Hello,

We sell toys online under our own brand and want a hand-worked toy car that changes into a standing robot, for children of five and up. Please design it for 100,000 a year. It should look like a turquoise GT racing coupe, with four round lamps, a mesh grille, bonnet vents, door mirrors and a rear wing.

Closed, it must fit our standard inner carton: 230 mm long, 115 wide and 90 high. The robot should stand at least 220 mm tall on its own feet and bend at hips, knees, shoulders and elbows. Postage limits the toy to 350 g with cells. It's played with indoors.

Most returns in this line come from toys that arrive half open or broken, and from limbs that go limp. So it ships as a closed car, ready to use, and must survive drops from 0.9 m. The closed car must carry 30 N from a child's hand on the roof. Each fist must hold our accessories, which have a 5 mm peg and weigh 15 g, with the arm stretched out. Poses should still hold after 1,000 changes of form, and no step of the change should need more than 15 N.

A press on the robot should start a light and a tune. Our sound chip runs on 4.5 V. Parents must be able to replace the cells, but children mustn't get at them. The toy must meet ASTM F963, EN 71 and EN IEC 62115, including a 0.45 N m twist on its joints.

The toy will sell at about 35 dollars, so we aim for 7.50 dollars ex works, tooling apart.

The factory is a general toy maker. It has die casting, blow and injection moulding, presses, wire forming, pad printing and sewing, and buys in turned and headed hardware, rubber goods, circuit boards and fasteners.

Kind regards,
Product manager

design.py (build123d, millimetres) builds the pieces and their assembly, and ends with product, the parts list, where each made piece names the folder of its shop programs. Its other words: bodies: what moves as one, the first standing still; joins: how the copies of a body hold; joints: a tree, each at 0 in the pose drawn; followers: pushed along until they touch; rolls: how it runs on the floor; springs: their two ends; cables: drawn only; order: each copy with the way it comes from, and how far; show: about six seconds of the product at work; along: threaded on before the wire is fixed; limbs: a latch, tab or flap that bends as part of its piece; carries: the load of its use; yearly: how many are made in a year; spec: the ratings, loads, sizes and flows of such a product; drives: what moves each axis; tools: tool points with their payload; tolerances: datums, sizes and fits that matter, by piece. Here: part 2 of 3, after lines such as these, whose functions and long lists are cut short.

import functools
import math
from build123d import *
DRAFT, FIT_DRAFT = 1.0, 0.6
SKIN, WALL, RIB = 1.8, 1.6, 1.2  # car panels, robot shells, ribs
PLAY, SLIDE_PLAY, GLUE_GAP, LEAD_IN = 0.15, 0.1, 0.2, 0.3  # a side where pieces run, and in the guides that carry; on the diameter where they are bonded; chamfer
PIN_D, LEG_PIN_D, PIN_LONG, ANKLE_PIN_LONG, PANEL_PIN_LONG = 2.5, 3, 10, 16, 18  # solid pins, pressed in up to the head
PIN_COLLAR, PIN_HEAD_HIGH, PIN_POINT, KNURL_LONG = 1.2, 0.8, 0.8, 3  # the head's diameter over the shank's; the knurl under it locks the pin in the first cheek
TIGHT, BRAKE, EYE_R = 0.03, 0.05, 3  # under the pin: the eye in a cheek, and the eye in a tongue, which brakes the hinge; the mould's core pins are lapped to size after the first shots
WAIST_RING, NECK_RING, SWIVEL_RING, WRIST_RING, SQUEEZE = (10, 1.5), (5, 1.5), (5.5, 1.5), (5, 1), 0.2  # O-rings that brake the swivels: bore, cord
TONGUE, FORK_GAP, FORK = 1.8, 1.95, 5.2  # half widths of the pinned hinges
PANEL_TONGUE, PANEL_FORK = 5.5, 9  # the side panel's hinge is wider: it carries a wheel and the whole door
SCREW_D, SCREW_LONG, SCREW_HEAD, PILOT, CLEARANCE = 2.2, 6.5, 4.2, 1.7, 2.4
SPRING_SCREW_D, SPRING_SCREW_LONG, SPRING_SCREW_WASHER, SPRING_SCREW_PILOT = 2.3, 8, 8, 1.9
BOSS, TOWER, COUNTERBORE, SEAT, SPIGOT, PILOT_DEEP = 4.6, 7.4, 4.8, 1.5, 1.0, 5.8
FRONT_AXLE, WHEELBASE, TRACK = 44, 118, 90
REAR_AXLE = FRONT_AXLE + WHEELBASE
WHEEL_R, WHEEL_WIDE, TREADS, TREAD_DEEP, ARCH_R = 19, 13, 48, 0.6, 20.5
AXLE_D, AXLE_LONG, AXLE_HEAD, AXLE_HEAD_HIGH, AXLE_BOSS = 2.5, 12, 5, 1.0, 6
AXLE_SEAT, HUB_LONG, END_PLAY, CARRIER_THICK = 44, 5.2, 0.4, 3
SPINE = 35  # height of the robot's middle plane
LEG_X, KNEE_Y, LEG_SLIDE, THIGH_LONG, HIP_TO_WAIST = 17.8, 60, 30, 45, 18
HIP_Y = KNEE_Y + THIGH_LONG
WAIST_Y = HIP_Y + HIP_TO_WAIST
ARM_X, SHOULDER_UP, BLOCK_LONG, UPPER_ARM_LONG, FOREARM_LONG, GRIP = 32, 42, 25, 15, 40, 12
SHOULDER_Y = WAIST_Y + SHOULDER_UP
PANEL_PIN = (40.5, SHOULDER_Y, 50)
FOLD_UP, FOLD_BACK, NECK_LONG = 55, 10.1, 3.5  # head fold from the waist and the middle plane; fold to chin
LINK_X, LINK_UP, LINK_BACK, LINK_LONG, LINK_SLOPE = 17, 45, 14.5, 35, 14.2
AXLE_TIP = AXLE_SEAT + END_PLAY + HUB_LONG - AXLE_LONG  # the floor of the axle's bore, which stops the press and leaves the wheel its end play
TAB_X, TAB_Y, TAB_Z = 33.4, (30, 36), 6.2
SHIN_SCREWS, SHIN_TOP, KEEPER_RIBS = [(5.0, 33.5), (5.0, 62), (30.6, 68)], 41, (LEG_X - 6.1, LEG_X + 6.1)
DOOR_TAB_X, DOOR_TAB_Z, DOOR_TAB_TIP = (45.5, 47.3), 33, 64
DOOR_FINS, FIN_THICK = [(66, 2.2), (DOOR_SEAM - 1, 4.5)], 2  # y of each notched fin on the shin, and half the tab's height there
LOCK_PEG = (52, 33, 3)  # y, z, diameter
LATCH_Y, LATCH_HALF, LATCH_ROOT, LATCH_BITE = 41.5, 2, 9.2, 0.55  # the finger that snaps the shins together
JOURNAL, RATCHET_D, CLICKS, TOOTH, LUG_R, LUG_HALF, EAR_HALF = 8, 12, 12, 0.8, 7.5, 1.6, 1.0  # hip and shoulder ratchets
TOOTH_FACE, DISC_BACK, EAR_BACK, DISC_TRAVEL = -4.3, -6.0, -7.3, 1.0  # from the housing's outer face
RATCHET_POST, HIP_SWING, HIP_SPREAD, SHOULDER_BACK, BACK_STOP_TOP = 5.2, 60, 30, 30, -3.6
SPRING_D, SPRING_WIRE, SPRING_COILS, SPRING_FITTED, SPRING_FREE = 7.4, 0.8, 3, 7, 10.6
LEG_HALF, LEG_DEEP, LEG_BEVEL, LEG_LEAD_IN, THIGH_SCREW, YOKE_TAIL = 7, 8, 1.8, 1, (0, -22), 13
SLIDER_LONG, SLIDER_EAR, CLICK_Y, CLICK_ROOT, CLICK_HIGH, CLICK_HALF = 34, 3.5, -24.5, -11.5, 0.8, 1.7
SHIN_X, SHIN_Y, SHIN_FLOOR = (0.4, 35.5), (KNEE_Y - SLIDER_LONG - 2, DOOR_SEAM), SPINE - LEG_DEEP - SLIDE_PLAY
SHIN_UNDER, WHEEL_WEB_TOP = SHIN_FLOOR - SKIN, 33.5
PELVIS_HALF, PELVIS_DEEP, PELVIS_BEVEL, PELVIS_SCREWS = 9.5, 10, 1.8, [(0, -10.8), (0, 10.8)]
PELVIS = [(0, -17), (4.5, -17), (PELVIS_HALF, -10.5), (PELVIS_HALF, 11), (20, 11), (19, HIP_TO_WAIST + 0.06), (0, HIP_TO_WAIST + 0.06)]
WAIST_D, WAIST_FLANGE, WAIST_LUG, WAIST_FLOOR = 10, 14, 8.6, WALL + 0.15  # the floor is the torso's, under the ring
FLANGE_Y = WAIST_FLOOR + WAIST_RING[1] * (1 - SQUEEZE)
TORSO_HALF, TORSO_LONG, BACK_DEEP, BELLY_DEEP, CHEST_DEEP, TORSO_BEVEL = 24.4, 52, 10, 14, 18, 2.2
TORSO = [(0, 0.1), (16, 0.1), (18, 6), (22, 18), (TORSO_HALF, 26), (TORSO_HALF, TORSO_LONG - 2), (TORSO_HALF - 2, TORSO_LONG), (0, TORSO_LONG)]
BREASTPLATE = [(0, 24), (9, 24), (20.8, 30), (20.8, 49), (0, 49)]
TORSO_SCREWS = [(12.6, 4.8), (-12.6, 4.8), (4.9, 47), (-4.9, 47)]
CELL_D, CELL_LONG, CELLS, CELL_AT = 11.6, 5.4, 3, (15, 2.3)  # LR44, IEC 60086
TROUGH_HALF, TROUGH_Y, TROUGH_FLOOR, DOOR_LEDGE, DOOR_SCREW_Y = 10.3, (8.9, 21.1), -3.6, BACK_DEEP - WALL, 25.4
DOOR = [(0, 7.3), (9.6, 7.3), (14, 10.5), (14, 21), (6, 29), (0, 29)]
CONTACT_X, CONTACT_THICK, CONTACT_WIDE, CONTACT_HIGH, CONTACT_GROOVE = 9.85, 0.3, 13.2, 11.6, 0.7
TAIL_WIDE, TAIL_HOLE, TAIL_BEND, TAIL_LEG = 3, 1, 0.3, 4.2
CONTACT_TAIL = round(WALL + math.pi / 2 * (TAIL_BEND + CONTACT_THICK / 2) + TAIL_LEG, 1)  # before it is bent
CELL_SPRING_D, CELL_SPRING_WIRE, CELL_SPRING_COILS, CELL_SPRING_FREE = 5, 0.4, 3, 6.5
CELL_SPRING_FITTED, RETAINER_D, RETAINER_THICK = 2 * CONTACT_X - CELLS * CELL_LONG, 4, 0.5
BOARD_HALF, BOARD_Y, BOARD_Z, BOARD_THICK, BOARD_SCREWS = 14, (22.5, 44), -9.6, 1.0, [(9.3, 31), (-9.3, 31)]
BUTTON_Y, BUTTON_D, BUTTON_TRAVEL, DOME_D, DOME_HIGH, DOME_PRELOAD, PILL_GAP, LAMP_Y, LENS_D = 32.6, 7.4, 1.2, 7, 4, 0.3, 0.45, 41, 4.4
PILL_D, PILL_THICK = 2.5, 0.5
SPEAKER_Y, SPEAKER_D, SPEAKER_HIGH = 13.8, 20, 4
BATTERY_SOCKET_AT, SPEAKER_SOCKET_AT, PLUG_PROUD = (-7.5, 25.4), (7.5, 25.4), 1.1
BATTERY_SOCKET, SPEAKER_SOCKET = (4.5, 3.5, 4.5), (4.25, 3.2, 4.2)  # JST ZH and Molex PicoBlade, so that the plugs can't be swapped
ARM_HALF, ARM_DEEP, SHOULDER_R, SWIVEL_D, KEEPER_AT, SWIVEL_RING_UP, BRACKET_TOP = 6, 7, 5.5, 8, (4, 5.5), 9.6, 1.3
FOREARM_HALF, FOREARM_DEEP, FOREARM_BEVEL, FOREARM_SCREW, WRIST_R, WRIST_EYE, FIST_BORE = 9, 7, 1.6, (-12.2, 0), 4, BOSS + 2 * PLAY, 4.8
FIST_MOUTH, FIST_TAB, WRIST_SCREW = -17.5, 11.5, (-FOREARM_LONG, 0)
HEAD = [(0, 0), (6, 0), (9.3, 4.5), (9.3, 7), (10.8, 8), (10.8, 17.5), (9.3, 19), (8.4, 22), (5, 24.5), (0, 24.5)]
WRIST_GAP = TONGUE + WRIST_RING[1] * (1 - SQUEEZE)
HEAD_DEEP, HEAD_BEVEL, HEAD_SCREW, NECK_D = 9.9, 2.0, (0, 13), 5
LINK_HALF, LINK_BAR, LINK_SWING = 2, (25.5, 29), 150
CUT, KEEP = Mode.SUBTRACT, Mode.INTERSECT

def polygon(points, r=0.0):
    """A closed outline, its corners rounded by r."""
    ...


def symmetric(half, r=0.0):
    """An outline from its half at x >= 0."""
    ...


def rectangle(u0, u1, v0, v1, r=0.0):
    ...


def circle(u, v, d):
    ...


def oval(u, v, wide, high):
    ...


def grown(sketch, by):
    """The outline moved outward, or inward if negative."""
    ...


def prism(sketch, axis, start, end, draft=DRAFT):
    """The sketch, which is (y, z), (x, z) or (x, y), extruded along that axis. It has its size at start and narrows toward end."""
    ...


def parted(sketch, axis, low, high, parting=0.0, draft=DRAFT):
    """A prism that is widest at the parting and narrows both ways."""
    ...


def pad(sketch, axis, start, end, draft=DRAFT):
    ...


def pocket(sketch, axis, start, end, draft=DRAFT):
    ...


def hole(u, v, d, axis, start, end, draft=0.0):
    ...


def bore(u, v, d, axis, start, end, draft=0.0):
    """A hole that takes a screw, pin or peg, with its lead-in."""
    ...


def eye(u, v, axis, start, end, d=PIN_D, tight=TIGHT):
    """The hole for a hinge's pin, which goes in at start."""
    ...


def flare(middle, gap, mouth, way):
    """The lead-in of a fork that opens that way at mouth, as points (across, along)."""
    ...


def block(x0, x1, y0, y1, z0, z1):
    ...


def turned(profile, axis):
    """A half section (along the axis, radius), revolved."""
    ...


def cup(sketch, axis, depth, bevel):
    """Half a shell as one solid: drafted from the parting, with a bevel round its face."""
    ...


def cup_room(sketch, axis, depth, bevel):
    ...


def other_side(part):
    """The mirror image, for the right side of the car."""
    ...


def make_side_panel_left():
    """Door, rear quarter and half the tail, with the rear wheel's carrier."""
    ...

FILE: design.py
def make_side_panel_right():
    return other_side(make_side_panel_left())


# ---------------------------------------------------------------- features that the robot's pieces share
def counterbores(places, axis, depth, sunk=0.0):
    return [prism(circle(*at, COUNTERBORE), axis, math.copysign(sunk + SPIGOT + SEAT, depth), depth * 1.2, -DRAFT) for at in places]


def screw_towers(places, axis, depth, sunk=0.0):
    """In the half that the screws go through: each takes its boss as a spigot. It ends at the parting, or is sunk below it."""
    side = math.copysign(1, depth)
    for at in places:
        pad(circle(*at, TOWER), axis, side * sunk, depth - side * WALL / 2, -DRAFT)
        bore(*at, BOSS + 0.25, axis, side * sunk, side * (sunk + SPIGOT))
        hole(*at, CLEARANCE, axis, side * sunk, side * (sunk + SPIGOT + SEAT))
    add(counterbores(places, axis, depth, sunk), mode=CUT)


def screw_bosses(places, axis, depth, sunk=0.0):
    side = math.copysign(1, depth)
    for at in places:
        pad(circle(*at, BOSS), axis, -side * (sunk + SPIGOT), depth - side * WALL / 2, -FIT_DRAFT)
        bore(*at, PILOT, axis, -side * (sunk + SPIGOT), side * max(abs(depth) - WALL, PILOT_DEEP - SPIGOT), 0 if abs(depth) + sunk < 9 else FIT_DRAFT)


def pin_mouth(axis, depth, d=PIN_D):
    """The recess for a pin's head, over an eye that lies under a shell's face."""
    return prism(circle(0, 0, d + PIN_COLLAR + 0.3), axis, math.copysign(FORK, depth), depth * 1.1, -3)


def knuckle(profile, along, plan, pull, low, high, parting=0.0):
    """A tongue or cheek: its side view, cut from a drafted block."""
    return prism(profile, along, -60, 60, 0) & parted(plan, pull, low, high, parting, FIT_DRAFT)


def teeth(face_x, grow):
    """The clicks of a ratchet: V ribs that stand on the face at face_x and point outward."""
    half = TOOTH + 2 * grow
    rib = prism(polygon([(face_x - 0.2, -half), (face_x, -half), (face_x + half - 0.1, -0.1), (face_x + half - 0.1, 0.1), (face_x, half), (face_x - 0.2, half)]), "Y", 3.8 - 4 * grow, 5.7 + 10 * grow, 0)
    return [rib.rotate(Axis.X, (k + 0.5) * 360 / CLICKS) for k in range(CLICKS)]


def ratchet_end(lug, post_end):
    """Post for disc and spring, toothed flange, stop lug and journal along X, the housing's outer face at x = 0."""
    r, post = RATCHET_D / 2, RATCHET_POST / 2
    add(turned([(post_end, 0), (post_end, post - 0.4), (post_end + 0.4, post - 0.1), (TOOTH_FACE, post), (TOOTH_FACE, r), (-WALL - 0.6, r), (-WALL - 0.16, r - 0.5), (-WALL - 0.1, JOURNAL / 2), (0.6, JOURNAL / 2), (0.6, 0)], "X"))
    add(lug)
    add(teeth(TOOTH_FACE, 0.05), mode=CUT)


def ratchet_face():
    """What the mould's slide takes of a ratchet end: its teeth, its post and its hollow."""
    return prism(circle(0, 0, RATCHET_D + 1), "X", -20, TOOTH_FACE + TOOTH + 0.15, 0) + prism(circle(0, 0, JOURNAL - 2), "X", TOOTH_FACE, 0.08, 0)


def ratchet_guides(side, wall_x, y, depth):
    """Two ribs that key the disc by its ears and end its travel."""
    outer, stop = wall_x + TOOTH_FACE - 0.2, wall_x + EAR_BACK - DISC_TRAVEL
    ribs = []
    for hand in (-1, 1):
        y0, y1 = sorted((y + hand * (RATCHET_D / 2 + PLAY), y + hand * (RATCHET_D / 2 + PLAY + RIB)))
        for x0, x1, top in ((stop - RIB - 0.1, outer, math.copysign(EAR_HALF + PLAY, depth)), (stop - RIB - 0.1, stop, 0)):
            ribs.append(prism(rectangle(*sorted((side * x0, side * x1)), y0, y1), "Z", top, depth if top else math.copysign(2, depth), -FIT_DRAFT))
    return ribs


def make_ratchet_disc():
    with BuildPart() as disc:
        pad(circle(0, 0, RATCHET_D - 0.2), "X", TOOTH_FACE, DISC_BACK)
        add(teeth(TOOTH_FACE, 0))
        for side in (-1, 1):
            pad(rectangle(*sorted((side * 5, side * (RATCHET_D / 2 + 1.3))), -EAR_HALF, EAR_HALF), "X", TOOTH_FACE, EAR_BACK, FIT_DRAFT)
        bore(0, 0, RATCHET_POST + 2 * PLAY, "X", TOOTH_FACE, DISC_BACK)
    return disc.part


def tube(d, wall, long):
    with BuildPart() as part:
        pad(circle(0, 0, d) - circle(0, 0, d - 2 * wall), "Z", 0, long, 0)
    return part.part


def make_ratchet_spring():
    return tube(SPRING_D, SPRING_WIRE, SPRING_FITTED)


# ---------------------------------------------------------------- legs
def shin_counterbores():
    return [prism(circle(*at, COUNTERBORE), "Z", SHIN_TOP - SEAT, 20, -FIT_DRAFT) for at in SHIN_SCREWS]


def lock_slot():
    y, z, d = LOCK_PEG
    return oval(y + 0.8, z, d + 3.4, d + 0.2)


def latch_gate():
    """The notch under the right shin's wall, through which the left one's finger snaps."""
    return prism(rectangle(-1, 6.2, LATCH_Y - LATCH_HALF - 1.8, LATCH_Y + LATCH_HALF + 1.8), "Z", SHIN_UNDER, SHIN_FLOOR + 0.2)


def door_notches():
    return [block(DOOR_TAB_X[0] - 1, 60, y - FIN_THICK, y + FIN_THICK, DOOR_TAB_Z - half - SLIDE_PLAY, DOOR_TAB_Z + half + SLIDE_PLAY) for y, half in DOOR_FINS]


def make_shin(side):
    """A tray with the slider's channel, the front wheel's boss and the fins for the door's tab. The left one has the peg and the finger that lock the legs together, the right one their slots."""
    (x0, x1), (y0, y1), under = SHIN_X, SHIN_Y, SHIN_UNDER
    channel, front_stop = LEG_HALF + PLAY, KNEE_Y - SLIDER_LONG - 0.05
    skirt = polygon([(TAB_Y[0] - 0.7, under), (TAB_Y[0], TAB_Z + 1), (TAB_Y[0] + 1, TAB_Z), (TAB_Y[1] - 1, TAB_Z), (TAB_Y[1] + 2, 13), (FRONT_AXLE + 6, 13), (FRONT_AXLE + 16, under)])
    (_, first), (_, second), (_, third) = SHIN_SCREWS
    inner, outer = (x0 + 1.9, LEG_X - channel - 1.7), (LEG_X + channel + 1.7, x1 - 1.9)
    past_latch = LATCH_Y + LATCH_HALF + 1.2 + WALL if side > 0 else first + 4  # a cross wall closes the tray beside the finger
    rooms = [(*inner, y0 + 1.9, first - 4), (*inner, past_latch, second - 4), (*inner, second + 4, y1 - 1.9), (*outer, y0 + 1.9, FRONT_AXLE - 1), (*outer, FRONT_AXLE + 1, third - 4), (*outer, third + 4, y1 - 1.9)]
    with BuildPart() as shin:
        pad(rectangle(x0, x1, y0, y1, 0.8), "Z", under, SHIN_TOP, FIT_DRAFT)
        mouth = [(LEG_X + channel, front_stop), (LEG_X + channel, y1 - 1.5), (LEG_X + channel + 2 * LEG_LEAD_IN, y1 + 1.5)]
        pocket(polygon(mouth + [(2 * LEG_X - x, y) for x, y in mouth[::-1]]), "Z", SHIN_FLOOR, SHIN_TOP, -FIT_DRAFT)
        for room in rooms:
            pocket(rectangle(*room, 0.8), "Z", SHIN_FLOOR, SHIN_TOP, -FIT_DRAFT)
        pocket(rectangle(LEG_X - channel - 1.75, LEG_X + channel + 1.75, front_stop + 0.02, front_stop + SLIDER_EAR + LEG_SLIDE + 0.08), "Z", SPINE - 1.2 - PLAY, SHIN_TOP, -FIT_DRAFT)
        for y in (KNEE_Y + CLICK_Y, KNEE_Y + CLICK_Y + LEG_SLIDE):
            pocket(polygon([(y - 1.25, SHIN_FLOOR + SLIDE_PLAY), (y - 0.3, SHIN_FLOOR - CLICK_HIGH - 0.02), (y + 0.3, SHIN_FLOOR - CLICK_HIGH - 0.02), (y + 1.25, SHIN_FLOOR + SLIDE_PLAY)]), "X", LEG_X - 3, LEG_X + 3, 0)
        add(shin_counterbores(), mode=CUT)
        for at in SHIN_SCREWS:
            hole(*at, CLEARANCE, "Z", SHIN_TOP, SHIN_TOP - SEAT)
        # The wheel's boss: a web ties it up to the tray, and two gussets brace the skirt from the floor
        add(prism(skirt, "X", 30, 40, 0) & prism(rectangle(TAB_X, x1, 20, 70), "Z", under, 0, FIT_DRAFT))
        pad(circle(FRONT_AXLE, WHEEL_R, AXLE_BOSS + 0.8), "X", AXLE_SEAT, x1 - 0.5, -DRAFT)
        web = polygon([(x1 - 0.5, WHEEL_R), (AXLE_SEAT - 0.6, WHEEL_R), (AXLE_SEAT - 0.6, WHEEL_R + 4), (x1 - 0.5, WHEEL_WEB_TOP)])
        add(prism(web, "Y", 30, 60, 0) & prism(rectangle(FRONT_AXLE - 1.1, FRONT_AXLE + 1.1, 10, 40), "X", x1 - 1, AXLE_SEAT))
        gusset = prism(polygon([(TAB_X + 0.5, 15), (TAB_X + 0.5, under), (TAB_X - 10, under)]), "Y", 30, 60, 0)
        add([gusset & prism(rectangle(20, 40, y - 0.9, y + 0.9), "Z", under, 14, FIT_DRAFT) for y in (FRONT_AXLE - 3, FRONT_AXLE + 3)])
        bore(FRONT_AXLE, WHEEL_R, AXLE_D - TIGHT, "X", AXLE_SEAT, AXLE_TIP)
        # Fins for the door's tab
        pad(rectangle(x1 - 1.5, DOOR_TAB_X[1], DOOR_FINS[0][0] - FIN_THICK / 2, y1), "Z", under, SHIN_FLOOR, FIT_DRAFT)
        for y, _ in DOOR_FINS:
            pad(rectangle(x1 - 1.5, DOOR_TAB_X[1], y - FIN_THICK / 2, y + FIN_THICK / 2), "Z", under, SHIN_TOP, FIT_DRAFT)
        add(door_notches(), mode=CUT)
        for k in range(5):  # louvres on the calf
            pad(rectangle(LEG_X - 8, LEG_X + 8, 46 + 4 * k, 48 + 4 * k), "Z", under, under - 0.7, 20)
        if side > 0:
            pad(circle(*LOCK_PEG), "X", x0 + 0.5, -3.5, 3)
            # The finger is cut from the floor; it snaps in with about 5 N and lets go at 7 N
            pocket(rectangle(-1, inner[1], LATCH_Y - LATCH_HALF - 1.2, LATCH_Y + LATCH_HALF + 1.2, 0.8), "Z", under, SHIN_TOP, -FIT_DRAFT)
            behind, top = -inner[0], SHIN_FLOOR + 0.2 + LATCH_BITE
            barb = [(behind + 0.2, SHIN_FLOOR), (behind - 0.7, top), (behind - 1.1, top), (behind - 3.3, SHIN_FLOOR - 0.6), (behind - 3.3, under)]
            pad(polygon([(LATCH_ROOT, under), (LATCH_ROOT, SHIN_FLOOR), *barb]), "Y", LATCH_Y - LATCH_HALF, LATCH_Y + LATCH_HALF, 0)
        else:
            pocket(lock_slot(), "X", x0 - 1, x0 + 2.1, 0)
            pocket(grown(lock_slot(), LEAD_IN + 0.1), "X", x0, x0 + LEAD_IN + 0.2, 45)
            add(latch_gate(), mode=CUT)
    return shin.part if side > 0 else other_side(shin.part)


def make_shin_left():
    return make_shin(1)


def make_shin_right():
    return make_shin(-1)


def slider_room():
    return prism(rectangle(1.9 - LEG_HALF, LEG_HALF - 1.9, 1.9 - SLIDER_LONG, -LEG_DEEP - 2, 0.8), "Z", WALL - LEG_DEEP, LEG_DEEP + 1, -FIT_DRAFT)


def make_knee_slider():
    """About the knee pin. A finger in its floor clicks into the shin at both ends of the stroke; it is narrow, so that a leg takes 7 N at most."""
    floor = -LEG_DEEP - 0.1
    with BuildPart() as slider:
        add(parted(rectangle(-LEG_HALF, LEG_HALF, -SLIDER_LONG, floor), "Z", -LEG_DEEP, LEG_DEEP, 0, FIT_DRAFT))
        add(parted(rectangle(-LEG_HALF - 1.5, LEG_HALF + 1.5, -SLIDER_LONG, SLIDER_EAR - SLIDER_LONG), "Z", -1.2, 1.2, 0, FIT_DRAFT))
        for side in (-1, 1):
            add(knuckle(circle(0, 0, 15) + rectangle(floor - 0.5, 0, -7.5, 7.5), "X", rectangle(*sorted((side * FORK_GAP, side * FORK)), floor - 0.5, 9), "Z", -9, 9))
        add(slider_room(), mode=CUT)
        pocket(rectangle(-4, 4, CLICK_Y - 2.6, CLICK_ROOT) - rectangle(-CLICK_HALF, CLICK_HALF, CLICK_Y - 1.5, CLICK_ROOT + 1), "Z", -LEG_DEEP - 1, WALL - LEG_DEEP + 0.5, 0)
        tip = -LEG_DEEP - SLIDE_PLAY - CLICK_HIGH
        pad(polygon([(CLICK_Y - 1.2, -LEG_DEEP), (CLICK_Y - 0.27, tip), (CLICK_Y + 0.27, tip), (CLICK_Y + 1.2, -LEG_DEEP)]), "X", 0.4 - CLICK_HALF, CLICK_HALF - 0.4, 0)
        add(parted(polygon(flare(0, FORK_GAP, 7.5, 1)), "Z", -5, 5, 0, -DRAFT), mode=CUT)
        eye(0, 0, "X", FORK, -FORK - 1, LEG_PIN_D)
    return slider.part


def thigh_outline():
    return circle(0, 0, 2 * LEG_HALF) + rectangle(-LEG_HALF, LEG_HALF, LEG_DEEP + 0.2 - THIGH_LONG, 0)


def thigh_ports(side):
    """The slot for the hip's tongue, and in the back half the notch for the knee's spine."""
    notch = prism(rectangle(-FORK_GAP, FORK_GAP, LEG_DEEP - THIGH_LONG - 1, LEG_DEEP - THIGH_LONG + 3), "Z", 0, WALL - LEG_DEEP)
    return [prism(rectangle(-9, 9, -3.6, 9), "Z", 0, side * FORK_GAP)] + [notch] * (side < 0)


def thigh_half(side):
    depth = side * LEG_DEEP
    add(cup(thigh_outline(), "Z", depth, LEG_BEVEL))
    add(cup_room(thigh_outline(), "Z", depth, LEG_BEVEL), mode=CUT)
    pad(circle(0, 0, TOWER), "Z", side * FORK_GAP, depth - side * WALL / 2, -DRAFT)
    pad(rectangle(1.2 - LEG_HALF, LEG_HALF - 1.2, 1.6 - YOKE_TAIL, 1.6 + RIB - YOKE_TAIL), "Z", side * FORK_GAP, depth - side, -DRAFT)  # ties the walls where the yoke's tail stops on them
    add(thigh_ports(side), mode=CUT)
    end = LEG_DEEP + 0.2 - THIGH_LONG
    for hand in (-1, 1):  # lead-in for the shin's channel
        pocket(polygon([(hand * (LEG_HALF - 1.5 * LEG_LEAD_IN), end - 1), (hand * (LEG_HALF + 0.5), end - 1), (hand * (LEG_HALF + 0.5), end + 3)]), "Z", 0, depth, -DRAFT)
    eye(0, 0, "Z", side * FORK, 0, LEG_PIN_D)
    add(pin_mouth("Z", depth, LEG_PIN_D), mode=CUT)


def make_thigh_front():
    """About the hip pin, with the knee's tongue, whose square corner is the straight stop."""
    knee, top = -THIGH_LONG, LEG_DEEP + 0.1 - THIGH_LONG
    tongue = circle(knee, 0, 2 * LEG_DEEP) + rectangle(knee - LEG_DEEP - 1, knee, 0, LEG_DEEP) + rectangle(knee, top + 2, -LEG_DEEP, LEG_DEEP)
    with BuildPart() as thigh:
        thigh_half(1)
        screw_bosses([THIGH_SCREW], "Z", LEG_DEEP)
        add(prism(tongue, "X", -3, 3, 0) & (prism(rectangle(-TONGUE, TONGUE, knee - LEG_DEEP, top + 1.3), "Z", 0, 9, FIT_DRAFT) + prism(rectangle(-TONGUE, TONGUE, knee - LEG_DEEP, top), "Z", 0, -9, FIT_DRAFT)))
        spine = polygon([(top - 1, -6.2), (top + 3, -6.2), (THIGH_SCREW[1] - 4.6, 0.2), (THIGH_SCREW[1] - 1.6, 0.2), (THIGH_SCREW[1] - 1.6, 7), (top - 1, 7)])
        add(knuckle(spine, "X", rectangle(-1.5, 1.5, top - 2, THIGH_SCREW[1] - 1.8), "Z", -8, 8))
        eye(knee, 0, "X", TONGUE, -3, LEG_PIN_D, BRAKE)
        pocket(symmetric([(0, -31), (2, -31), (3.4, -27), (3.4, -8), (0, -8)]), "Z", LEG_DEEP, LEG_DEEP - 0.4, 25)
    return thigh.part


def make_thigh_back():
    with BuildPart() as thigh:
        thigh_half(-1)
        screw_towers([THIGH_SCREW], "Z", -LEG_DEEP)
        for k in range(3):
            pocket(rectangle(-3.4, 3.4, -15 + 3 * k, -13.6 + 3 * k), "Z", -LEG_DEEP, 0.4 - LEG_DEEP, 25)
    return thigh.part


def make_hip_yoke():
    """Ratchet end and the tongue that the thigh spreads on. Its shank is one stop; at the other the flank of its tail lies flat on the thigh's wall."""
    pin, spread = LEG_X - PELVIS_HALF, math.radians(HIP_SPREAD)
    flank_at = lambda y: (pin - (LEG_HALF - WALL - 0.05 + y * math.sin(spread)) / math.cos(spread), y)
    tongue = circle(pin, 0, 8.4) + polygon([(0.8, 5), (0.8, -3.5), flank_at(-3.5), flank_at(-YOKE_TAIL), (pin + 4.2, -YOKE_TAIL), (pin + 4.2, 0), (pin, 4.2)])
    with BuildPart() as yoke:
        ratchet_end(parted(rectangle(TOOTH_FACE + 0.1, -WALL - 0.3, 5, LUG_R), "Z", -LUG_HALF, LUG_HALF), 0.2 - PELVIS_HALF)
        add(turned([(0.1, 0), (0.1, JOURNAL / 2), (0.16, 5.8), (0.5, 6.2), (1.0, 6.2), (1.15, 2), (1.15, 0)], "X"))
        add(parted(tongue, "Z", -TONGUE, TONGUE))
        hole(0, 0, 2.6, "X", 0.2 - PELVIS_HALF, 0, FIT_DRAFT)
        for side in (-1, 1):
            eye(pin, 0, "Z", side * TONGUE, 0, LEG_PIN_D, BRAKE)
    return yoke.part


def pelvis_ports():
    return [prism(circle(0, 0, JOURNAL + 2 * PLAY), "X", side * (PELVIS_HALF - WALL - 0.3), side * (PELVIS_HALF + 1), 0) for side in (-1, 1)] + [prism(circle(0, 0, WAIST_D - 2 * WALL), "Y", HIP_TO_WAIST - 2, HIP_TO_WAIST + 6, 0)]


def pelvis_half(side):
    depth, top, flange = side * PELVIS_DEEP, HIP_TO_WAIST, HIP_TO_WAIST + FLANGE_Y
    rest = math.radians(90 - HIP_SWING)
    stop = ((RATCHET_D / 2 + 0.25) * math.sin(rest) - LUG_HALF) / math.cos(rest) - 0.03
    add(cup(symmetric(PELVIS), "Z", depth, PELVIS_BEVEL))
    add(cup_room(symmetric(PELVIS), "Z", depth, PELVIS_BEVEL), mode=CUT)
    post = turned([(top - 1, 0), (top - 1, WAIST_D / 2), (flange - 0.02, WAIST_D / 2), (flange + 0.04, WAIST_FLANGE / 2), (flange + 1.7, WAIST_FLANGE / 2), (flange + 1.85, 3), (flange + 1.85, 0)], "Y")
    add(post & block(-9, 9, 0, 30, 0, depth))
    pad(rectangle(6, WAIST_LUG, flange + 0.1, flange + 1.6), "Z", 0, side * LUG_HALF)
    add(pelvis_ports(), mode=CUT)
    for hand in (-1, 1):
        add(ratchet_guides(hand, PELVIS_HALF, 0, depth - side * WALL / 2))
        pad(rectangle(*sorted((hand * (PELVIS_HALF - 3.9), hand * (PELVIS_HALF - WALL / 2))), -stop, stop), "Z", side * (RATCHET_D / 2 + 0.25), depth - side * WALL, -DRAFT)  # ends the swing


def make_pelvis_front():
    """About the hip axis, with its half of the waist post."""
    with BuildPart() as pelvis:
        pelvis_half(1)
        screw_bosses(PELVIS_SCREWS, "Z", PELVIS_DEEP)
        pad(symmetric([(0, -9), (2.5, -9), (5.5, -2), (5.5, 7), (0, 7)]), "Z", PELVIS_DEEP, PELVIS_DEEP + 0.7, 30)
        pad(rectangle(-4, 4, 10, 15), "Z", PELVIS_DEEP, PELVIS_DEEP + 0.7, 30)
    return pelvis.part


def make_pelvis_back():
    with BuildPart() as pelvis:
        pelvis_half(-1)
        screw_towers(PELVIS_SCREWS, "Z", -PELVIS_DEEP)
    return pelvis.part


# ---------------------------------------------------------------- torso, about the waist joint
def torso_ports():
    return [prism(circle(SHOULDER_UP, 0, JOURNAL + 2 * PLAY), "X", side * (TORSO_HALF - WALL - 0.3), side * (TORSO_HALF + 1), 0) for side in (-1, 1)] + [prism(circle(0, 0, WAIST_D + 2 * PLAY), "Y", -1, 2.2, 0)]


def chest_body(inset):
    outline, plate = symmetric(TORSO), symmetric(BREASTPLATE)
    if inset:
        outline, plate = grown(outline, -inset), grown(plate, -0.7 * inset)
    return cup(outline, "Z", inset - BELLY_DEEP, TORSO_BEVEL - 0.6 * inset) + prism(plate, "Z", inset - BELLY_DEEP, inset - CHEST_DEEP, 25)


def make_chest():
    floor, inside = WALL - CHEST_DEEP, chest_body(WALL / 2)
    lug_reach = LUG_R * math.sin(math.radians(SHOULDER_BACK)) + LUG_HALF * math.cos(math.radians(SHOULDER_BACK)) + 0.03
    with BuildPart() as chest:
        add(chest_body(0))
        add(chest_body(WALL), mode=CUT)
        add(torso_ports(), mode=CUT)
        for side in (-1, 1):
            add([rib & inside for rib in ratchet_guides(side, TORSO_HALF, SHOULDER_UP, -CHEST_DEEP)])
            stop = rectangle(*sorted((side * (TORSO_HALF + TOOTH_FACE - 0.3), side * TORSO_HALF)), SHOULDER_UP - 7.2, SHOULDER_UP - lug_reach)
            add(prism(stop, "Z", BACK_STOP_TOP, -CHEST_DEEP, -FIT_DRAFT) & inside)  # ends the backward swing: it takes the lug's whole width, and ties the disc's guide to the wall
        screw_bosses(TORSO_SCREWS, "Z", -BELLY_DEEP)
        for at in TORSO_SCREWS[2:]:
            add(prism(circle(*at, BOSS + 0.4), "Z", WALL / 2 - BELLY_DEEP, -CHEST_DEEP, -DRAFT) & inside)
        for at in BOARD_SCREWS:
            add(prism(circle(*at, BOSS), "Z", BOARD_Z, -CHEST_DEEP, -DRAFT) & inside)
            bore(*at, PILOT, "Z", BOARD_Z, floor + 0.3, FIT_DRAFT)
        add(prism(circle(0, SPEAKER_Y, SPEAKER_D + 2.7) - circle(0, SPEAKER_Y, SPEAKER_D + GLUE_GAP), "Z", WALL - BELLY_DEEP + 1.8, WALL / 2 - BELLY_DEEP, 0) & inside)
        for k in range(-2, 3):
            pocket(oval(0, SPEAKER_Y + 2.8 * k, 15 - 1.5 * k * k, 1.3), "Z", -BELLY_DEEP - 1, WALL - BELLY_DEEP + 0.5, 0)
        hole(0, BUTTON_Y, BUTTON_D + 0.3, "Z", -CHEST_DEEP, floor + 0.5)
        hole(0, LAMP_Y, LENS_D + GLUE_GAP, "Z", -CHEST_DEEP, floor + 0.5)
        for side in (-1, 1):  # vents on the breastplate
            for k in range(3):
                pocket(rectangle(*sorted((side * 7, side * 16.5)), 36.5 + 3.2 * k, 38.3 + 3.2 * k), "Z", -CHEST_DEEP, 0.5 - CHEST_DEEP, 25)
    return chest.part


def battery_room():
    """All that the cavity forms under the door: ledge, trough, the contacts' grooves and slots, the retainer's recess and the hook's gap."""
    (y0, y1), y = TROUGH_Y, CELL_AT[0]
    room = prism(symmetric(DOOR), "Z", DOOR_LEDGE, BACK_DEEP + 1, -DRAFT) + prism(rectangle(-TROUGH_HALF, TROUGH_HALF, y0, y1), "Z", DOOR_LEDGE, TROUGH_FLOOR, FIT_DRAFT)
    for side in (-1, 1):
        room += prism(rectangle(*sorted((side * (CONTACT_X - 0.2), side * TROUGH_HALF)), y0 - CONTACT_GROOVE, y1 + CONTACT_GROOVE), "Z", DOOR_LEDGE, TROUGH_FLOOR, FIT_DRAFT)
        room += block(*sorted((side * (CONTACT_X - 0.25), side * (CONTACT_X + CONTACT_THICK + 0.01))), y - TAIL_WIDE / 2 - PLAY, y + TAIL_WIDE / 2 + PLAY, TROUGH_FLOOR - WALL - 0.1, TROUGH_FLOOR)
    room += prism(circle(0, DOOR_SCREW_Y, RETAINER_D + 0.5), "Z", DOOR_LEDGE, DOOR_LEDGE - RETAINER_THICK - PLAY, 0)
    return room + block(-3.2, 3.2, DOOR[0][1], y0 + 0.5, DOOR_LEDGE - 1.8, DOOR_LEDGE)


def fold_lug_plans():
    return [prism(rectangle(*sorted((side * FORK_GAP, side * FORK)), TORSO_LONG - 1.4, FOLD_UP + 4), "Z", 0, 15, FIT_DRAFT) for side in (-1, 1)]

def make_back():
    (y0, y1), floor = TROUGH_Y, BACK_DEEP - WALL / 2
    inside = cup(grown(symmetric(TORSO), -WALL / 2), "Z", floor, TORSO_BEVEL - 0.5)
    with BuildPart() as back:
        add(cup(symmetric(TORSO), "Z", BACK_DEEP, TORSO_BEVEL))
        add(cup_room(symmetric(TORSO), "Z", BACK_DEEP, TORSO_BEVEL), mode=CUT)
        add(torso_ports(), mode=CUT)
        add(prism(grown(symmetric(DOOR), 1.3), "Z", floor, DOOR_LEDGE - 1.3) & inside)
        pad(rectangle(-TROUGH_HALF - WALL, TROUGH_HALF + WALL, y0 - WALL, y1 + WALL), "Z", DOOR_LEDGE, TROUGH_FLOOR - WALL, FIT_DRAFT)
        pad(circle(0, DOOR_SCREW_Y, TOWER), "Z", DOOR_LEDGE, 4.6)
        for side in (-1, 1):
            add([rib & (inside + block(-22, 22, 30, 50, -1, 0.01)) for rib in ratchet_guides(side, TORSO_HALF, SHOULDER_UP, floor)])
            add(prism(rectangle(*sorted((side * (TORSO_HALF - 3.9), side * TORSO_HALF)), SHOULDER_UP - 4.4, SHOULDER_UP - LUG_HALF - 0.05), "Z", RATCHET_D / 2 + 0.25, floor, -DRAFT) & inside)  # ends the forward swing
            pad(rectangle(*sorted((side * (WAIST_FLANGE / 2 + 0.25), side * 9.6)), 1, FLANGE_Y + 1.8), "Z", LUG_HALF + 0.05, floor - 0.4, -FIT_DRAFT)  # ends the waist's half turn
        screw_towers(TORSO_SCREWS, "Z", BACK_DEEP)
        add(battery_room(), mode=CUT)
        pocket(rectangle(-3.2, 3.2, 5, DOOR[0][1]), "Z", 6.5, DOOR_LEDGE, 0)
        with BuildSketch() as nut:
            with Locations((0, DOOR_SCREW_Y)):
                RegularPolygon(2 + GLUE_GAP / 2, 6, major_radius=False)  # ISO 4032 M2
        pocket(nut.sketch, "Z", 4.5, 6.6, 0)
        hole(0, DOOR_SCREW_Y, 2.2, "Z", 6.5, BACK_DEEP)
        # Forks for the cabin link, each with a stop for both ends of its swing
        cheek = circle(LINK_UP, LINK_BACK, 2 * EYE_R) + polygon([(LINK_UP - 5.6, BACK_DEEP - 0.5), (LINK_UP + 4.6, BACK_DEEP - 0.5), (LINK_UP + 4.4, LINK_BACK - 0.8), (LINK_UP + 2, LINK_BACK + 2.2), (LINK_UP - 2, LINK_BACK + 2.2), (LINK_UP - 5.4, LINK_BACK - 0.4)])
        for side in (-1, 1):
            for hand in (-1, 1):
                add(prism(cheek, "X", -30, 30, 0) & prism(rectangle(*sorted((side * LINK_X + hand * FORK_GAP, side * LINK_X + hand * FORK)), 30, 60), "Z", BACK_DEEP - 0.5, 20, FIT_DRAFT))
            for reach, angle in ((4.3, LINK_SLOPE), (-5.2, 180 - LINK_SLOPE - LINK_SWING)):
                top = LINK_BACK + (abs(reach) - RIB) * math.tan(math.radians(angle)) - EYE_R / math.cos(math.radians(angle)) - 0.02
                pad(rectangle(side * LINK_X - 2.5, side * LINK_X + 2.5, *sorted((LINK_UP + reach, LINK_UP + reach - math.copysign(RIB, reach)))), "Z", top, BACK_DEEP - 0.5, -DRAFT)
            pocket(polygon(flare(side * LINK_X, FORK_GAP + 0.08, LINK_BACK + EYE_R, 1)), "Y", LINK_UP - 6, LINK_UP + 6, 0)
            eye(LINK_UP, LINK_BACK, "X", side * (LINK_X + FORK), side * (LINK_X - FORK - 0.3))
        # Fork for the neck carrier
        lug = circle(FOLD_UP, FOLD_BACK, 2 * EYE_R) + polygon([(TORSO_LONG - 1.4, 0), (TORSO_LONG + 0.02, 0), (TORSO_LONG + 0.12, 5.2), (FOLD_UP + 1.6, FOLD_BACK - 2.5), (FOLD_UP - 2.9, FOLD_BACK + 0.7), (TORSO_LONG - 1.4, FOLD_BACK - 1.2)])
        add([prism(lug, "X", -9, 9, 0) & plan for plan in fold_lug_plans()])
        pocket(polygon(flare(0, FORK_GAP + 0.13, FOLD_BACK + EYE_R, 1)), "Y", FOLD_UP - 4, FOLD_UP + 4, 0)
        eye(FOLD_UP, FOLD_BACK, "X", FORK, -FORK - 0.3)
    return back.part


def make_battery_door():
    hook = DOOR[0][1]
    with BuildPart() as door:
        pad(grown(symmetric(DOOR), -PLAY), "Z", DOOR_LEDGE, BACK_DEEP, 2)
        pad(rectangle(-3, 3, hook - 1.4, hook + 1.9), "Z", DOOR_LEDGE - PLAY, DOOR_LEDGE - 1.5)
        pad(rectangle(-3, 3, hook + PLAY, hook + 1.9), "Z", DOOR_LEDGE, DOOR_LEDGE - PLAY, 0)
        hole(0, DOOR_SCREW_Y, 2.2, "Z", DOOR_LEDGE, BACK_DEEP)
        for k in range(3):  # grip
            pocket(oval(0, 13 + 2.6 * k, 12, 1.2), "Z", BACK_DEEP, BACK_DEEP - 0.4, 0)
    return door.part


def contact_outline():
    """Corners and their radii: a plate from x = 0, and the solder tail behind it."""
    half = [(-CONTACT_TAIL, TAIL_WIDE / 2, 0.8), (0, TAIL_WIDE / 2, 0.2), (0, CONTACT_WIDE / 2, 0.5), (CONTACT_HIGH, CONTACT_WIDE / 2, 1.5)]
    return [(x, -y, r) for x, y, r in half] + half[::-1]


def contact_blank():
    with BuildSketch() as blank:
        add(polygon([corner[:2] for corner in contact_outline()]))
        for x, y, r in contact_outline():
            fillet(blank.vertices().sort_by_distance((x, y, 0))[0], r)
        add(circle(TAIL_WIDE / 2 - CONTACT_TAIL, 0, TAIL_HOLE), mode=CUT)
    return prism(blank.sketch, "Z", 0, CONTACT_THICK, 0)


def make_contact():
    """Its edges slide down grooves in the trough. Its tail goes through the floor, is bent over beneath it, and takes the lead."""
    blank, rise = contact_blank(), TAIL_BEND + CONTACT_THICK
    straight = TAIL_LEG - CONTACT_TAIL
    with BuildPart() as contact:
        add(blank & block(-WALL, 20, -10, 10, -1, 1))
        pad((circle(-WALL, rise, 2 * rise) - circle(-WALL, rise, 2 * TAIL_BEND)) & rectangle(-WALL - 1, -WALL, -1, rise), "Y", -TAIL_WIDE / 2, TAIL_WIDE / 2, 0)
        add((blank & block(-20, straight, -10, 10, -1, 1)).moved(Pos(-WALL - rise, 0, rise) * Rot(0, 90, 0) * Pos(-straight, 0, 0)))
    return contact.part


def make_cell_spring():
    return tube(CELL_SPRING_D, CELL_SPRING_WIRE, CELL_SPRING_FITTED)


def make_button():
    """Its flange lies on z = 0, inside the breastplate. The stem presses the dome, and the skirt stops on the board."""
    r, board = BUTTON_D / 2, BOARD_Z + CHEST_DEEP - WALL
    skirt, stem = board - BUTTON_TRAVEL, board - DOME_HIGH
    with BuildPart() as button:
        add(turned([(-3, 0), (-3, r - 0.6), (-2.4, r - 0.05), (0, r), (0, r + 1.2), (skirt, r + 1.1), (skirt, r + 0.1), (1.1, r), (1.1, r - 1.2), (-1.6, r - 1.3), (-1.6, 1.1), (stem, 1), (stem, 0)], "Z"))
    return button.part


def make_contact_dome():
    """Base on z = 0, at its free height. The button's stem stands in its socket; the carbon pill on its stub closes the board's pads well before the button stops."""
    r, top, pill = DOME_D / 2, DOME_HIGH + DOME_PRELOAD, PILL_GAP + DOME_PRELOAD + PILL_THICK
    with BuildPart() as dome:
        add(turned([(top, 0), (top, 1.15), (top + 0.7, 1.2), (top + 0.7, 1.9), (2.9, 2), (0.9, r - 0.3), (0.9, r), (0, r), (0, r - 1), (0.7, r - 1), (2.1, 1.4), (pill, PILL_D / 2), (pill, 0)], "Z"))
    return dome.part


def make_carbon_pill():
    """Where it lies in the dome's mould."""
    with BuildPart() as pill:
        pad(circle(0, 0, PILL_D), "Z", PILL_GAP + DOME_PRELOAD, PILL_GAP + DOME_PRELOAD + PILL_THICK, 0)
    return pill.part


def make_lens():
    with BuildPart() as lens:
        add(turned([(-2.4, 0), (-2.4, LENS_D / 2 - 0.9), (-WALL, LENS_D / 2), (0, LENS_D / 2), (0, LENS_D / 2 + 0.8), (1, LENS_D / 2 + 0.75), (1, 1.5), (-0.6, 1.1), (-0.6, 0)], "Z"))
    return lens.part


def make_board():
    with BuildPart() as board:
        pad(rectangle(-BOARD_HALF, BOARD_HALF, *BOARD_Y, 1), "Z", 0, BOARD_THICK, 0)
        for at in BOARD_SCREWS:
            hole(*at, CLEARANCE, "Z", 0, BOARD_THICK)
    return board.part


# ---------------------------------------------------------------- head
def make_neck_carrier():
    """About the fold pin, as it stands in the robot."""
    foot, chin, flange = TORSO_LONG + 0.15 - FOLD_UP, NECK_LONG - 0.04, NECK_LONG + WALL + 0.05 + NECK_RING[1] * (1 - SQUEEZE)
    neck = turned([(foot, 3.2), (foot, 5), (chin - 0.1, 4.6), (chin, NECK_D / 2), (flange, NECK_D / 2), (flange + 0.06, 4.3), (flange + 1.5, 4.3), (flange + 1.62, 0), (flange - 0.2, 0), (flange - 0.2, 0.8), (chin - 1.5, 0.9), (chin - 1.6, 3)], "Y")
    with BuildPart() as carrier:
        add(neck.moved(Location((0, 0, -FOLD_BACK))))
        add(parted(circle(0, 0, 2 * EYE_R) + rectangle(0.4 - EYE_R, EYE_R - 0.4, 4 - FOLD_BACK, 0), "X", -TONGUE, TONGUE))
        for side in (-1, 1):
            eye(0, 0, "X", side * TONGUE, 0, tight=BRAKE)
    return carrier.part


def neck_port():
    return prism(circle(0, 0, NECK_D + 2 * PLAY), "Y", -1, WALL + 0.3, 0)


def head_half(side):
    add(cup(symmetric(HEAD), "Z", side * HEAD_DEEP, HEAD_BEVEL))
    add(cup_room(symmetric(HEAD), "Z", side * HEAD_DEEP, HEAD_BEVEL), mode=CUT)
    add(neck_port(), mode=CUT)


def make_face_shell():
    """About the neck, chin on y = 0, looking along -Z."""
    front = -HEAD_DEEP
    with BuildPart() as shell:
        head_half(-1)
        screw_bosses([HEAD_SCREW], "Z", front)
        pocket(symmetric([(0, 2.8), (3.4, 2.8), (6, 7), (6.6, 15.6), (0, 14.2)]), "Z", front, front + 0.6, 20)
        pad(symmetric([(0, 11.4), (1.2, 11), (5.2, 11.8), (5.7, 14.4), (0, 13.2)]), "Z", front + 0.6, front - 0.1, 15)  # visor
        pad(symmetric([(0, 3.6), (2.6, 3.6), (4, 8), (0, 10.2)]), "Z", front + 0.6, front - 0.3, 30)  # mouth plate
        pad(symmetric([(0, 14.8), (1.8, 17), (1.4, 22), (0, 22)]), "Z", front, front - 0.8, 20)  # crest
        for side in (-1, 1):
            pad(polygon([(side * 2.6, 16.4), (side * 6.6, 17.2), (side * 6, 20.6)]), "Z", front, front - 0.5, 20)
    return shell.part


def make_helmet():
    with BuildPart() as shell:
        head_half(1)
        screw_towers([HEAD_SCREW], "Z", HEAD_DEEP)
        for k in range(2):
            pocket(rectangle(-4, 4, 4 + 2.6 * k, 5.3 + 2.6 * k), "Z", HEAD_DEEP, HEAD_DEEP - 0.4, 25)
    return shell.part


# ---------------------------------------------------------------- arms
def make_shoulder_peg():
    """Ratchet end, the fork in which the arm lifts, and the bracket for the side panel. A screw in its post holds the spring against the disc, so the torso bears none of the preload."""
    pin, web = ARM_X - TORSO_HALF, ARM_X - TORSO_HALF - SHOULDER_R - 0.1
    x, z, post_end = PANEL_PIN[0] - TORSO_HALF, PANEL_PIN[2] - SPINE, DISC_BACK - SPRING_FITTED
    fork = rectangle(0.1, pin + SHOULDER_R + 1, -FORK, FORK) - rectangle(web, 20, -FORK_GAP, FORK_GAP)
    bracket = circle(x, z, 2 * EYE_R) + polygon([(0.6, FORK - 0.5), (pin + 2, FORK - 0.5), (pin + 2.6, FORK + 2.1), (x - 2, z - 4.6), (x + EYE_R, z - 3), (x + EYE_R, z), (x, z + BRACKET_TOP), (6, z + BRACKET_TOP), (0.6, z - 4)])
    with BuildPart() as peg:
        ratchet_end(parted(rectangle(TOOTH_FACE + 0.1, -WALL - 0.9, -LUG_R, -5), "Y", -LUG_HALF, LUG_HALF), post_end)
        add(parted(fork, "Y", -7, 7, 0, FIT_DRAFT) & prism(circle(pin, 0, 2 * SHOULDER_R) + rectangle(0, pin, -SHOULDER_R, SHOULDER_R) + rectangle(0, web, -6, 6), "Z", -9, 9, 0))
        add(parted(bracket, "Y", -PANEL_TONGUE, PANEL_TONGUE, 0, FIT_DRAFT))
        add(parted(polygon([point[::-1] for point in flare(0, FORK_GAP, pin + SHOULDER_R, 1)]), "Y", -5, 5, 0, -DRAFT), mode=CUT)
        hole(x, z, PIN_D - BRAKE, "Y", -TONGUE, TONGUE)  # the middle of the eye brakes, and its ends only bear
        for side in (-1, 1):
            pocket(polygon([(2.6, FORK + 0.6), (pin + 0.4, FORK + 0.6), (pin + 1.2, FORK + 3.4), (x - 3.4, z - 3.2), (x - 3.4, z - 0.8), (6.8, z - 0.8), (2.6, z - 4.8)]), "Y", side * PANEL_TONGUE, side * 1.3)
            bore(x, z, PIN_D + 0.1, "Y", side * PANEL_TONGUE, side * TONGUE, FIT_DRAFT)
        bore(0, 0, SPRING_SCREW_PILOT, "X", post_end, -0.6, FIT_DRAFT)
        eye(pin, 0, "Z", -FORK, FORK - 0.2)
    return peg.part


def make_shoulder_block():
    """About the lift pin, hanging along -Y, with the bore for the arm's swivel."""
    top, r = -SHOULDER_R - 0.7, SHOULDER_R
    with BuildPart() as shoulder:
        body = parted(rectangle(-ARM_HALF, ARM_HALF, -BLOCK_LONG, top), "Z", -ARM_DEEP, ARM_DEEP).solid()
        add(body.chamfer(1.2, None, [e for e in body.edges() if abs(e.center().Z) > ARM_DEEP - 0.01]))
        add(parted(circle(0, 0, 2 * r) + rectangle(0, r, 0, r) + rectangle(-r, r, top - 0.5, 0), "Z", -TONGUE, TONGUE))
        bore(0, 0, SWIVEL_D, "Y", -BLOCK_LONG, top - 2, FIT_DRAFT)
        for side in (-1, 1):
            eye(0, 0, "Z", side * TONGUE, 0, tight=BRAKE)
        eye(KEEPER_AT[1] - BLOCK_LONG, KEEPER_AT[0], "X", -ARM_HALF, ARM_HALF)
    return shoulder.part


def arm_recesses():
    return [prism(rectangle(ARM_DEEP + 2, UPPER_ARM_LONG - 2, 2 - ARM_DEEP, ARM_DEEP - 2, 0.6), "X", side * ARM_HALF, side * 1) for side in (-1, 1)]


def make_upper_arm():
    """About the elbow pin: the elbow's tongue, a collar, and the swivel post with grooves for the keeper pin and the friction ring."""
    r, collar, groove = ARM_DEEP, UPPER_ARM_LONG - PLAY, UPPER_ARM_LONG + KEEPER_AT[1]
    post = lambda y: (y, SWIVEL_D / 2 - 0.12 - (y - UPPER_ARM_LONG) * math.tan(math.radians(FIT_DRAFT)))
    neck, wide = KEEPER_AT[0] - PIN_D / 2 - PLAY, PIN_D / 2 + PLAY
    ring, seat, tip = UPPER_ARM_LONG + SWIVEL_RING_UP, SWIVEL_RING[0] / 2, UPPER_ARM_LONG + SWIVEL_RING_UP + 3
    with BuildPart() as arm:
        add(parted(polygon([(r + 0.2, -r), (collar, 0.8 - r), (collar, r - 0.8), (r + 0.2, r)], 0.8), "X", -ARM_HALF, ARM_HALF))
        add(parted(circle(0, 0, 2 * r) + rectangle(-r, 0, 0, r) + rectangle(0, r + 1, -r, r), "X", -TONGUE, TONGUE, 0, FIT_DRAFT))
        add(turned([(collar - 0.5, 0), post(collar - 0.5), post(groove - wide - 0.1), (groove - wide, neck), (groove + wide, neck), post(groove + wide + 0.1),
                    post(ring - 1.05), (ring - 0.95, seat), (ring + 0.95, seat), post(ring + 1.05), post(tip - 0.6), (tip, post(tip)[1] - 0.6), (tip + 0.1, 0)], "Y"))
        add(arm_recesses(), mode=CUT)
        for side in (-1, 1):
            pocket(circle(0, 0, 2 * r - 3.6) - circle(0, 0, 2 * EYE_R), "X", side * TONGUE, side * 0.9, 0)
            eye(0, 0, "X", side * TONGUE, 0, tight=BRAKE)
        hole(0, 0, 2.8, "Y", tip + 0.2, collar + 0.2, FIT_DRAFT)
    return arm.part


def forearm_outline():
    r, end = ARM_DEEP, -FOREARM_LONG - 5
    return circle(0, 0, 2 * r) + polygon([(0, r), (-r - 0.1, r), (-r - 4, FOREARM_HALF), (end + 9, FOREARM_HALF), (end, FOREARM_HALF - 1.6), (end, 1.6 - FOREARM_HALF), (end + 9, -FOREARM_HALF), (-r - 4, -FOREARM_HALF), (-r - 0.1, -r), (0, -r)])


def forearm_ports(side):
    """The slot for the elbow's tongue, and the mouth through which the fist swings."""
    return [prism(rectangle(-ARM_DEEP - 0.1, 9, -11, 11), "X", 0, side * FORK_GAP),
            prism(polygon([(FIST_MOUTH, -11), (FIST_MOUTH, -5), (-FOREARM_LONG - 1, -5), (-FOREARM_LONG - 1, WRIST_R + 0.05), (-FOREARM_LONG - 7, WRIST_R + 0.05), (-FOREARM_LONG - 7, -11)]), "X", 0, side * (FOREARM_DEEP - WALL - 0.05))]


def forearm_half(side):
    depth, floor = side * FOREARM_DEEP, side * (FOREARM_DEEP - WALL / 2)
    add(cup(forearm_outline(), "X", depth, FOREARM_BEVEL))
    add(cup_room(forearm_outline(), "X", depth, FOREARM_BEVEL), mode=CUT)
    add(forearm_ports(side), mode=CUT)
    pad(rectangle(-ARM_DEEP - 1.6, -ARM_DEEP - 0.1, -6.3, 6.3), "X", 0, floor - side * 0.3, -FIT_DRAFT)  # the elbow's stop
    pad(rectangle(-27.2, -26, 5.6, FOREARM_HALF - 1), "X", 0, floor - side * 0.5, -FIT_DRAFT)  # the folded fist rests here
    pad(circle(0, 0, 2 * EYE_R + 0.6), "X", side * FORK_GAP, floor, -DRAFT)
    eye(0, 0, "X", side * FORK, 0)
    add(pin_mouth("X", depth), mode=CUT)
    pocket(polygon([(-34, -3), (-19, -4.5), (-19, 4.5), (-34, 3)]), "X", depth, depth - side * 0.4, 25)


def make_forearm_shell():
    """About the elbow pin, hanging along -Y. The fist turns on the wrist's boss, whose screw ties the halves and keeps both rings squeezed."""
    with BuildPart() as forearm:
        forearm_half(1)
        screw_bosses([FOREARM_SCREW], "X", FOREARM_DEEP)
        pad(circle(*WRIST_SCREW, TOWER), "X", WRIST_GAP, FOREARM_DEEP - WALL / 2, -DRAFT)  # the ring's seat
        screw_bosses([WRIST_SCREW], "X", FOREARM_DEEP, WRIST_GAP)
    return forearm.part


def make_forearm_cover():
    with BuildPart() as forearm:
        forearm_half(-1)
        screw_towers([FOREARM_SCREW], "X", -FOREARM_DEEP)
        screw_towers([WRIST_SCREW], "X", -FOREARM_DEEP, WRIST_GAP)
    return forearm.part


def make_fist():
    """About the wrist, folded out along -Y. The fingers are slit from the palm and spring round the usual 5 mm peg of toy accessories, with about 15 N."""
    half, reach = 5, 5.5
    outline = symmetric([(0, -GRIP - reach), (half - 1.6, -GRIP - reach), (half, 1.6 - GRIP - reach), (half, reach - GRIP - 2), (half - 2, reach - GRIP), (0, reach - GRIP)])
    with BuildPart() as fist:
        add(parted(outline, "Z", -reach, reach))
        add(knuckle(circle(0, 0, 2 * WRIST_R) + rectangle(reach - GRIP - 0.5, 0, -WRIST_R, WRIST_R), "X", rectangle(-TONGUE, TONGUE, -9, 9), "Z", -reach, reach))
        bore(0, 0, WRIST_EYE, "X", TONGUE, -TONGUE)
        pad(rectangle(-4, 3, 2.9 - GRIP, reach - GRIP - 0.5, 0.8), "Z", -reach + 0.1, -reach - 0.9, 10)  # thumb
        pad(rectangle(-3.2, 3.2, 0.12 - GRIP - reach, 2.1 - GRIP - reach, 0.8), "Z", reach - 0.1, FIST_TAB)  # stands out of the forearm, for a fingertip to flip the fist out
        for side in (-1, 1):
            hole(0, -GRIP, FIST_BORE, "Z", 0, side * reach, -FIT_DRAFT)
            hole(0, -GRIP, FIST_BORE + 0.8, "Z", side * reach, side * (reach - 0.6), 35)
        for room in (rectangle(-3.2, 3.2, -GRIP - 3.2, -GRIP - 1.6, 0.5), rectangle(0.5, half + 1, 1.7 - GRIP, 2.7 - GRIP)):
            add(parted(room, "Z", -reach, reach, 0, -FIT_DRAFT), mode=CUT)
        for z in (-2.7, 0, 2.7):  # fingers
            pocket(polygon([(-GRIP - reach - 1, z - 0.7), (-GRIP - reach + 0.6, z - 0.2), (-GRIP - reach + 0.6, z + 0.2), (-GRIP - reach - 1, z + 0.7)]), "X", -6, 6, 0)
    return fist.part


def make_cabin_link():
    """About its pins on the back, lying along +Y."""
    arm = [(0, EYE_R), (7, EYE_R), (LINK_BAR[0] - 1, LINK_HALF), (LINK_LONG, LINK_HALF)]  # deepest where it bears on its stops
    side_view = circle(0, 0, 2 * EYE_R) + circle(LINK_LONG, 0, 2 * EYE_R) + polygon(arm + [(y, -z) for y, z in arm[::-1]])
    with BuildPart() as link:
        for side in (-1, 1):
            add(knuckle(side_view, "X", rectangle(side * LINK_X - TONGUE, side * LINK_X + TONGUE, -5, LINK_LONG + 5), "Z", -4, 4))
            for y in (0, LINK_LONG):
                eye(y, 0, "X", side * (LINK_X + TONGUE), side * (LINK_X - TONGUE - 0.3), tight=BRAKE)
        add(parted(rectangle(-LINK_X, LINK_X, *LINK_BAR), "Z", -1.4, 1.4))
    return link.part


# ---------------------------------------------------------------- pins and bought parts
def pin_outline(d, long):
    """Along Z, the head's underside at 0. The point finds the eyes."""
    r, head = d / 2, (d + PIN_COLLAR) / 2
    return [(-long, 0), (-long, r - LEAD_IN), (PIN_POINT - long, r), (0, r), (0, head), (PIN_HEAD_HIGH - 0.3, head), (PIN_HEAD_HIGH, head - 0.4), (PIN_HEAD_HIGH, 0)]


def knurled_pin(d, long):
    with BuildPart() as pin:
        add(turned(pin_outline(d, long), "Z"))
    return pin.part


def make_hinge_pin():
    return knurled_pin(PIN_D, PIN_LONG)


def make_leg_pin():
    return knurled_pin(LEG_PIN_D, PIN_LONG)


def make_ankle_pin():
    return knurled_pin(PIN_D, ANKLE_PIN_LONG)


def make_panel_pin():
    return knurled_pin(PIN_D, PANEL_PIN_LONG)


def o_ring(inside, cord):
    with BuildPart() as ring:
        Torus((inside + cord) / 2, cord / 2)
    return ring.part


def make_waist_ring():
    return o_ring(*WAIST_RING)


def make_neck_ring():
    return o_ring(*NECK_RING)


def make_swivel_ring():
    return o_ring(*SWIVEL_RING)


def make_wrist_ring():
    return o_ring(*WRIST_RING)


def make_retainer():
    """A nylon washer that grips the door screw's thread, so that the screw stays with the door."""
    return tube(RETAINER_D, RETAINER_D / 2 - 1, RETAINER_THICK)


def axle_outline():
    r, head = AXLE_D / 2, AXLE_HEAD / 2
    return [(-AXLE_LONG, 0), (-AXLE_LONG, r - 0.2), (0.4 - AXLE_LONG, r), (0, r), (0, head), (AXLE_HEAD_HIGH - 0.3, head), (AXLE_HEAD_HIGH, head - 0.5), (AXLE_HEAD_HIGH, 0)]


def make_stub_axle():
    with BuildPart() as axle:
        add(turned(axle_outline(), "Z"))
    return axle.part


def pan_screw(d, long, head, high, tip):
    with BuildPart() as screw:
        add(turned([(-long, 0), (-long, tip[0]), (tip[1] - long, d / 2), (0, d / 2), (0, head / 2), (high / 2, head / 2), (high, head / 3), (high, 0)], "Z"))
        pocket(rectangle(-1.1, 1.1, -0.25, 0.25) + rectangle(-0.25, 0.25, -1.1, 1.1), "Z", high, high - 0.9, 0)
    return screw.part


def make_screw():
    return pan_screw(SCREW_D, SCREW_LONG, SCREW_HEAD, 1.8, (0.2, 1.76))


def make_spring_screw():
    r, washer, long = SPRING_SCREW_D / 2, SPRING_SCREW_WASHER / 2, SPRING_SCREW_LONG
    with BuildPart() as screw:
        add(turned([(-long, 0), (-long, 0.3), (1.6 - long, r), (0, r), (0, washer), (0.7, washer), (0.7, SCREW_HEAD / 2), (1.5, SCREW_HEAD / 2), (2.3, SCREW_HEAD / 3), (2.3, 0)], "Z"))
        pocket(rectangle(-1.1, 1.1, -0.25, 0.25) + rectangle(-0.25, 0.25, -1.1, 1.1), "Z", 2.3, 1.2, 0)
    return screw.part


def make_door_screw():
    return pan_screw(2, 6, 4, 1.6, (0.75, 0.24))


def make_door_nut():
    with BuildPart() as nut:
        with BuildSketch():
            RegularPolygon(2, 6, major_radius=False)
            Circle(1, mode=CUT)
        extrude(amount=1.6)
    return nut.part


def make_cell():
    with BuildPart() as cell:
        add(turned([(0, 0), (0, CELL_D / 2), (CELL_LONG - 0.6, CELL_D / 2), (CELL_LONG - 0.4, 4.6), (CELL_LONG, 4.4), (CELL_LONG, 0)], "Z"))
    return cell.part


def make_speaker():
    with BuildPart() as speaker:
        add(turned([(0.6, 0), (0.6, SPEAKER_D / 2 - 1.2), (0, SPEAKER_D / 2 - 1.2), (0, SPEAKER_D / 2), (2, SPEAKER_D / 2), (2.4, 6), (SPEAKER_HIGH, 5.6), (SPEAKER_HIGH, 0)], "Z"))
    return speaker.part


def plug_outline(wide, deep, _):
    """The housing and its key, which lets it in one way round only."""
    return rectangle(0.6 - wide / 2, wide / 2 - 0.6, 0.55 - deep / 2, deep / 2 - 0.55) + rectangle(-0.5, 0.5, 0, deep / 2)


def socket(wide, deep, high):
    with BuildPart() as part:
        pad(rectangle(-wide / 2, wide / 2, -deep / 2, deep / 2), "Z", 0, high, 0)
        pocket(grown(plug_outline(wide, deep, high), -0.01), "Z", high, 1, 0)
    return part.part


def plug(wide, deep, high):
    with BuildPart() as part:
        pad(plug_outline(wide, deep, high), "Z", 1, high, 0)
        pad(rectangle(-wide / 2, wide / 2, 0.55 - deep / 2, deep / 2 - 0.55), "Z", high, high + PLUG_PROUD, 0)
    return part.part


def make_battery_socket():
    return socket(*BATTERY_SOCKET)


def make_battery_plug():
    return plug(*BATTERY_SOCKET)


def make_speaker_socket():
    return socket(*SPEAKER_SOCKET)


def make_speaker_plug():
    return plug(*SPEAKER_SOCKET)


# ---------------------------------------------------------------- places; left is +X, and comes first
SIDES = (1, -1)
HAND = {1: "left", -1: "right"}
TORSO_AT, PELVIS_AT = Pos(0, WAIST_Y, SPINE), Pos(0, HIP_Y, SPINE)
FOLD_AT = TORSO_AT * Pos(0, FOLD_UP, FOLD_BACK) * Rot(180, 0, 0)
HEAD_AT = FOLD_AT * Pos(0, NECK_LONG, -FOLD_BACK)
CHEST_FLOOR = WALL - CHEST_DEEP
DOWN, ALONG_X, ALONG_Y = Rot(180, 0, 0), Rot(0, 90, 0), Rot(-90, 0, 0)
WHEELS = [(side, y) for y in (FRONT_AXLE, REAR_AXLE) for side in SIDES]


def rolled(side):
    return Rot(0, 90 - 90 * side, 0)


def swung(side):
    return Rot(0, 0, 90 - 90 * side)


def hip_at(side):
    return Pos(side * PELVIS_HALF, HIP_Y, SPINE) * rolled(side)


def shoulder_at(side):
    return Pos(side * TORSO_HALF, SHOULDER_Y, SPINE) * swung(side)


def facing(side):
    """Turns a head from +Z to +X or -X."""
    return Rot(0, side * 90, 0)
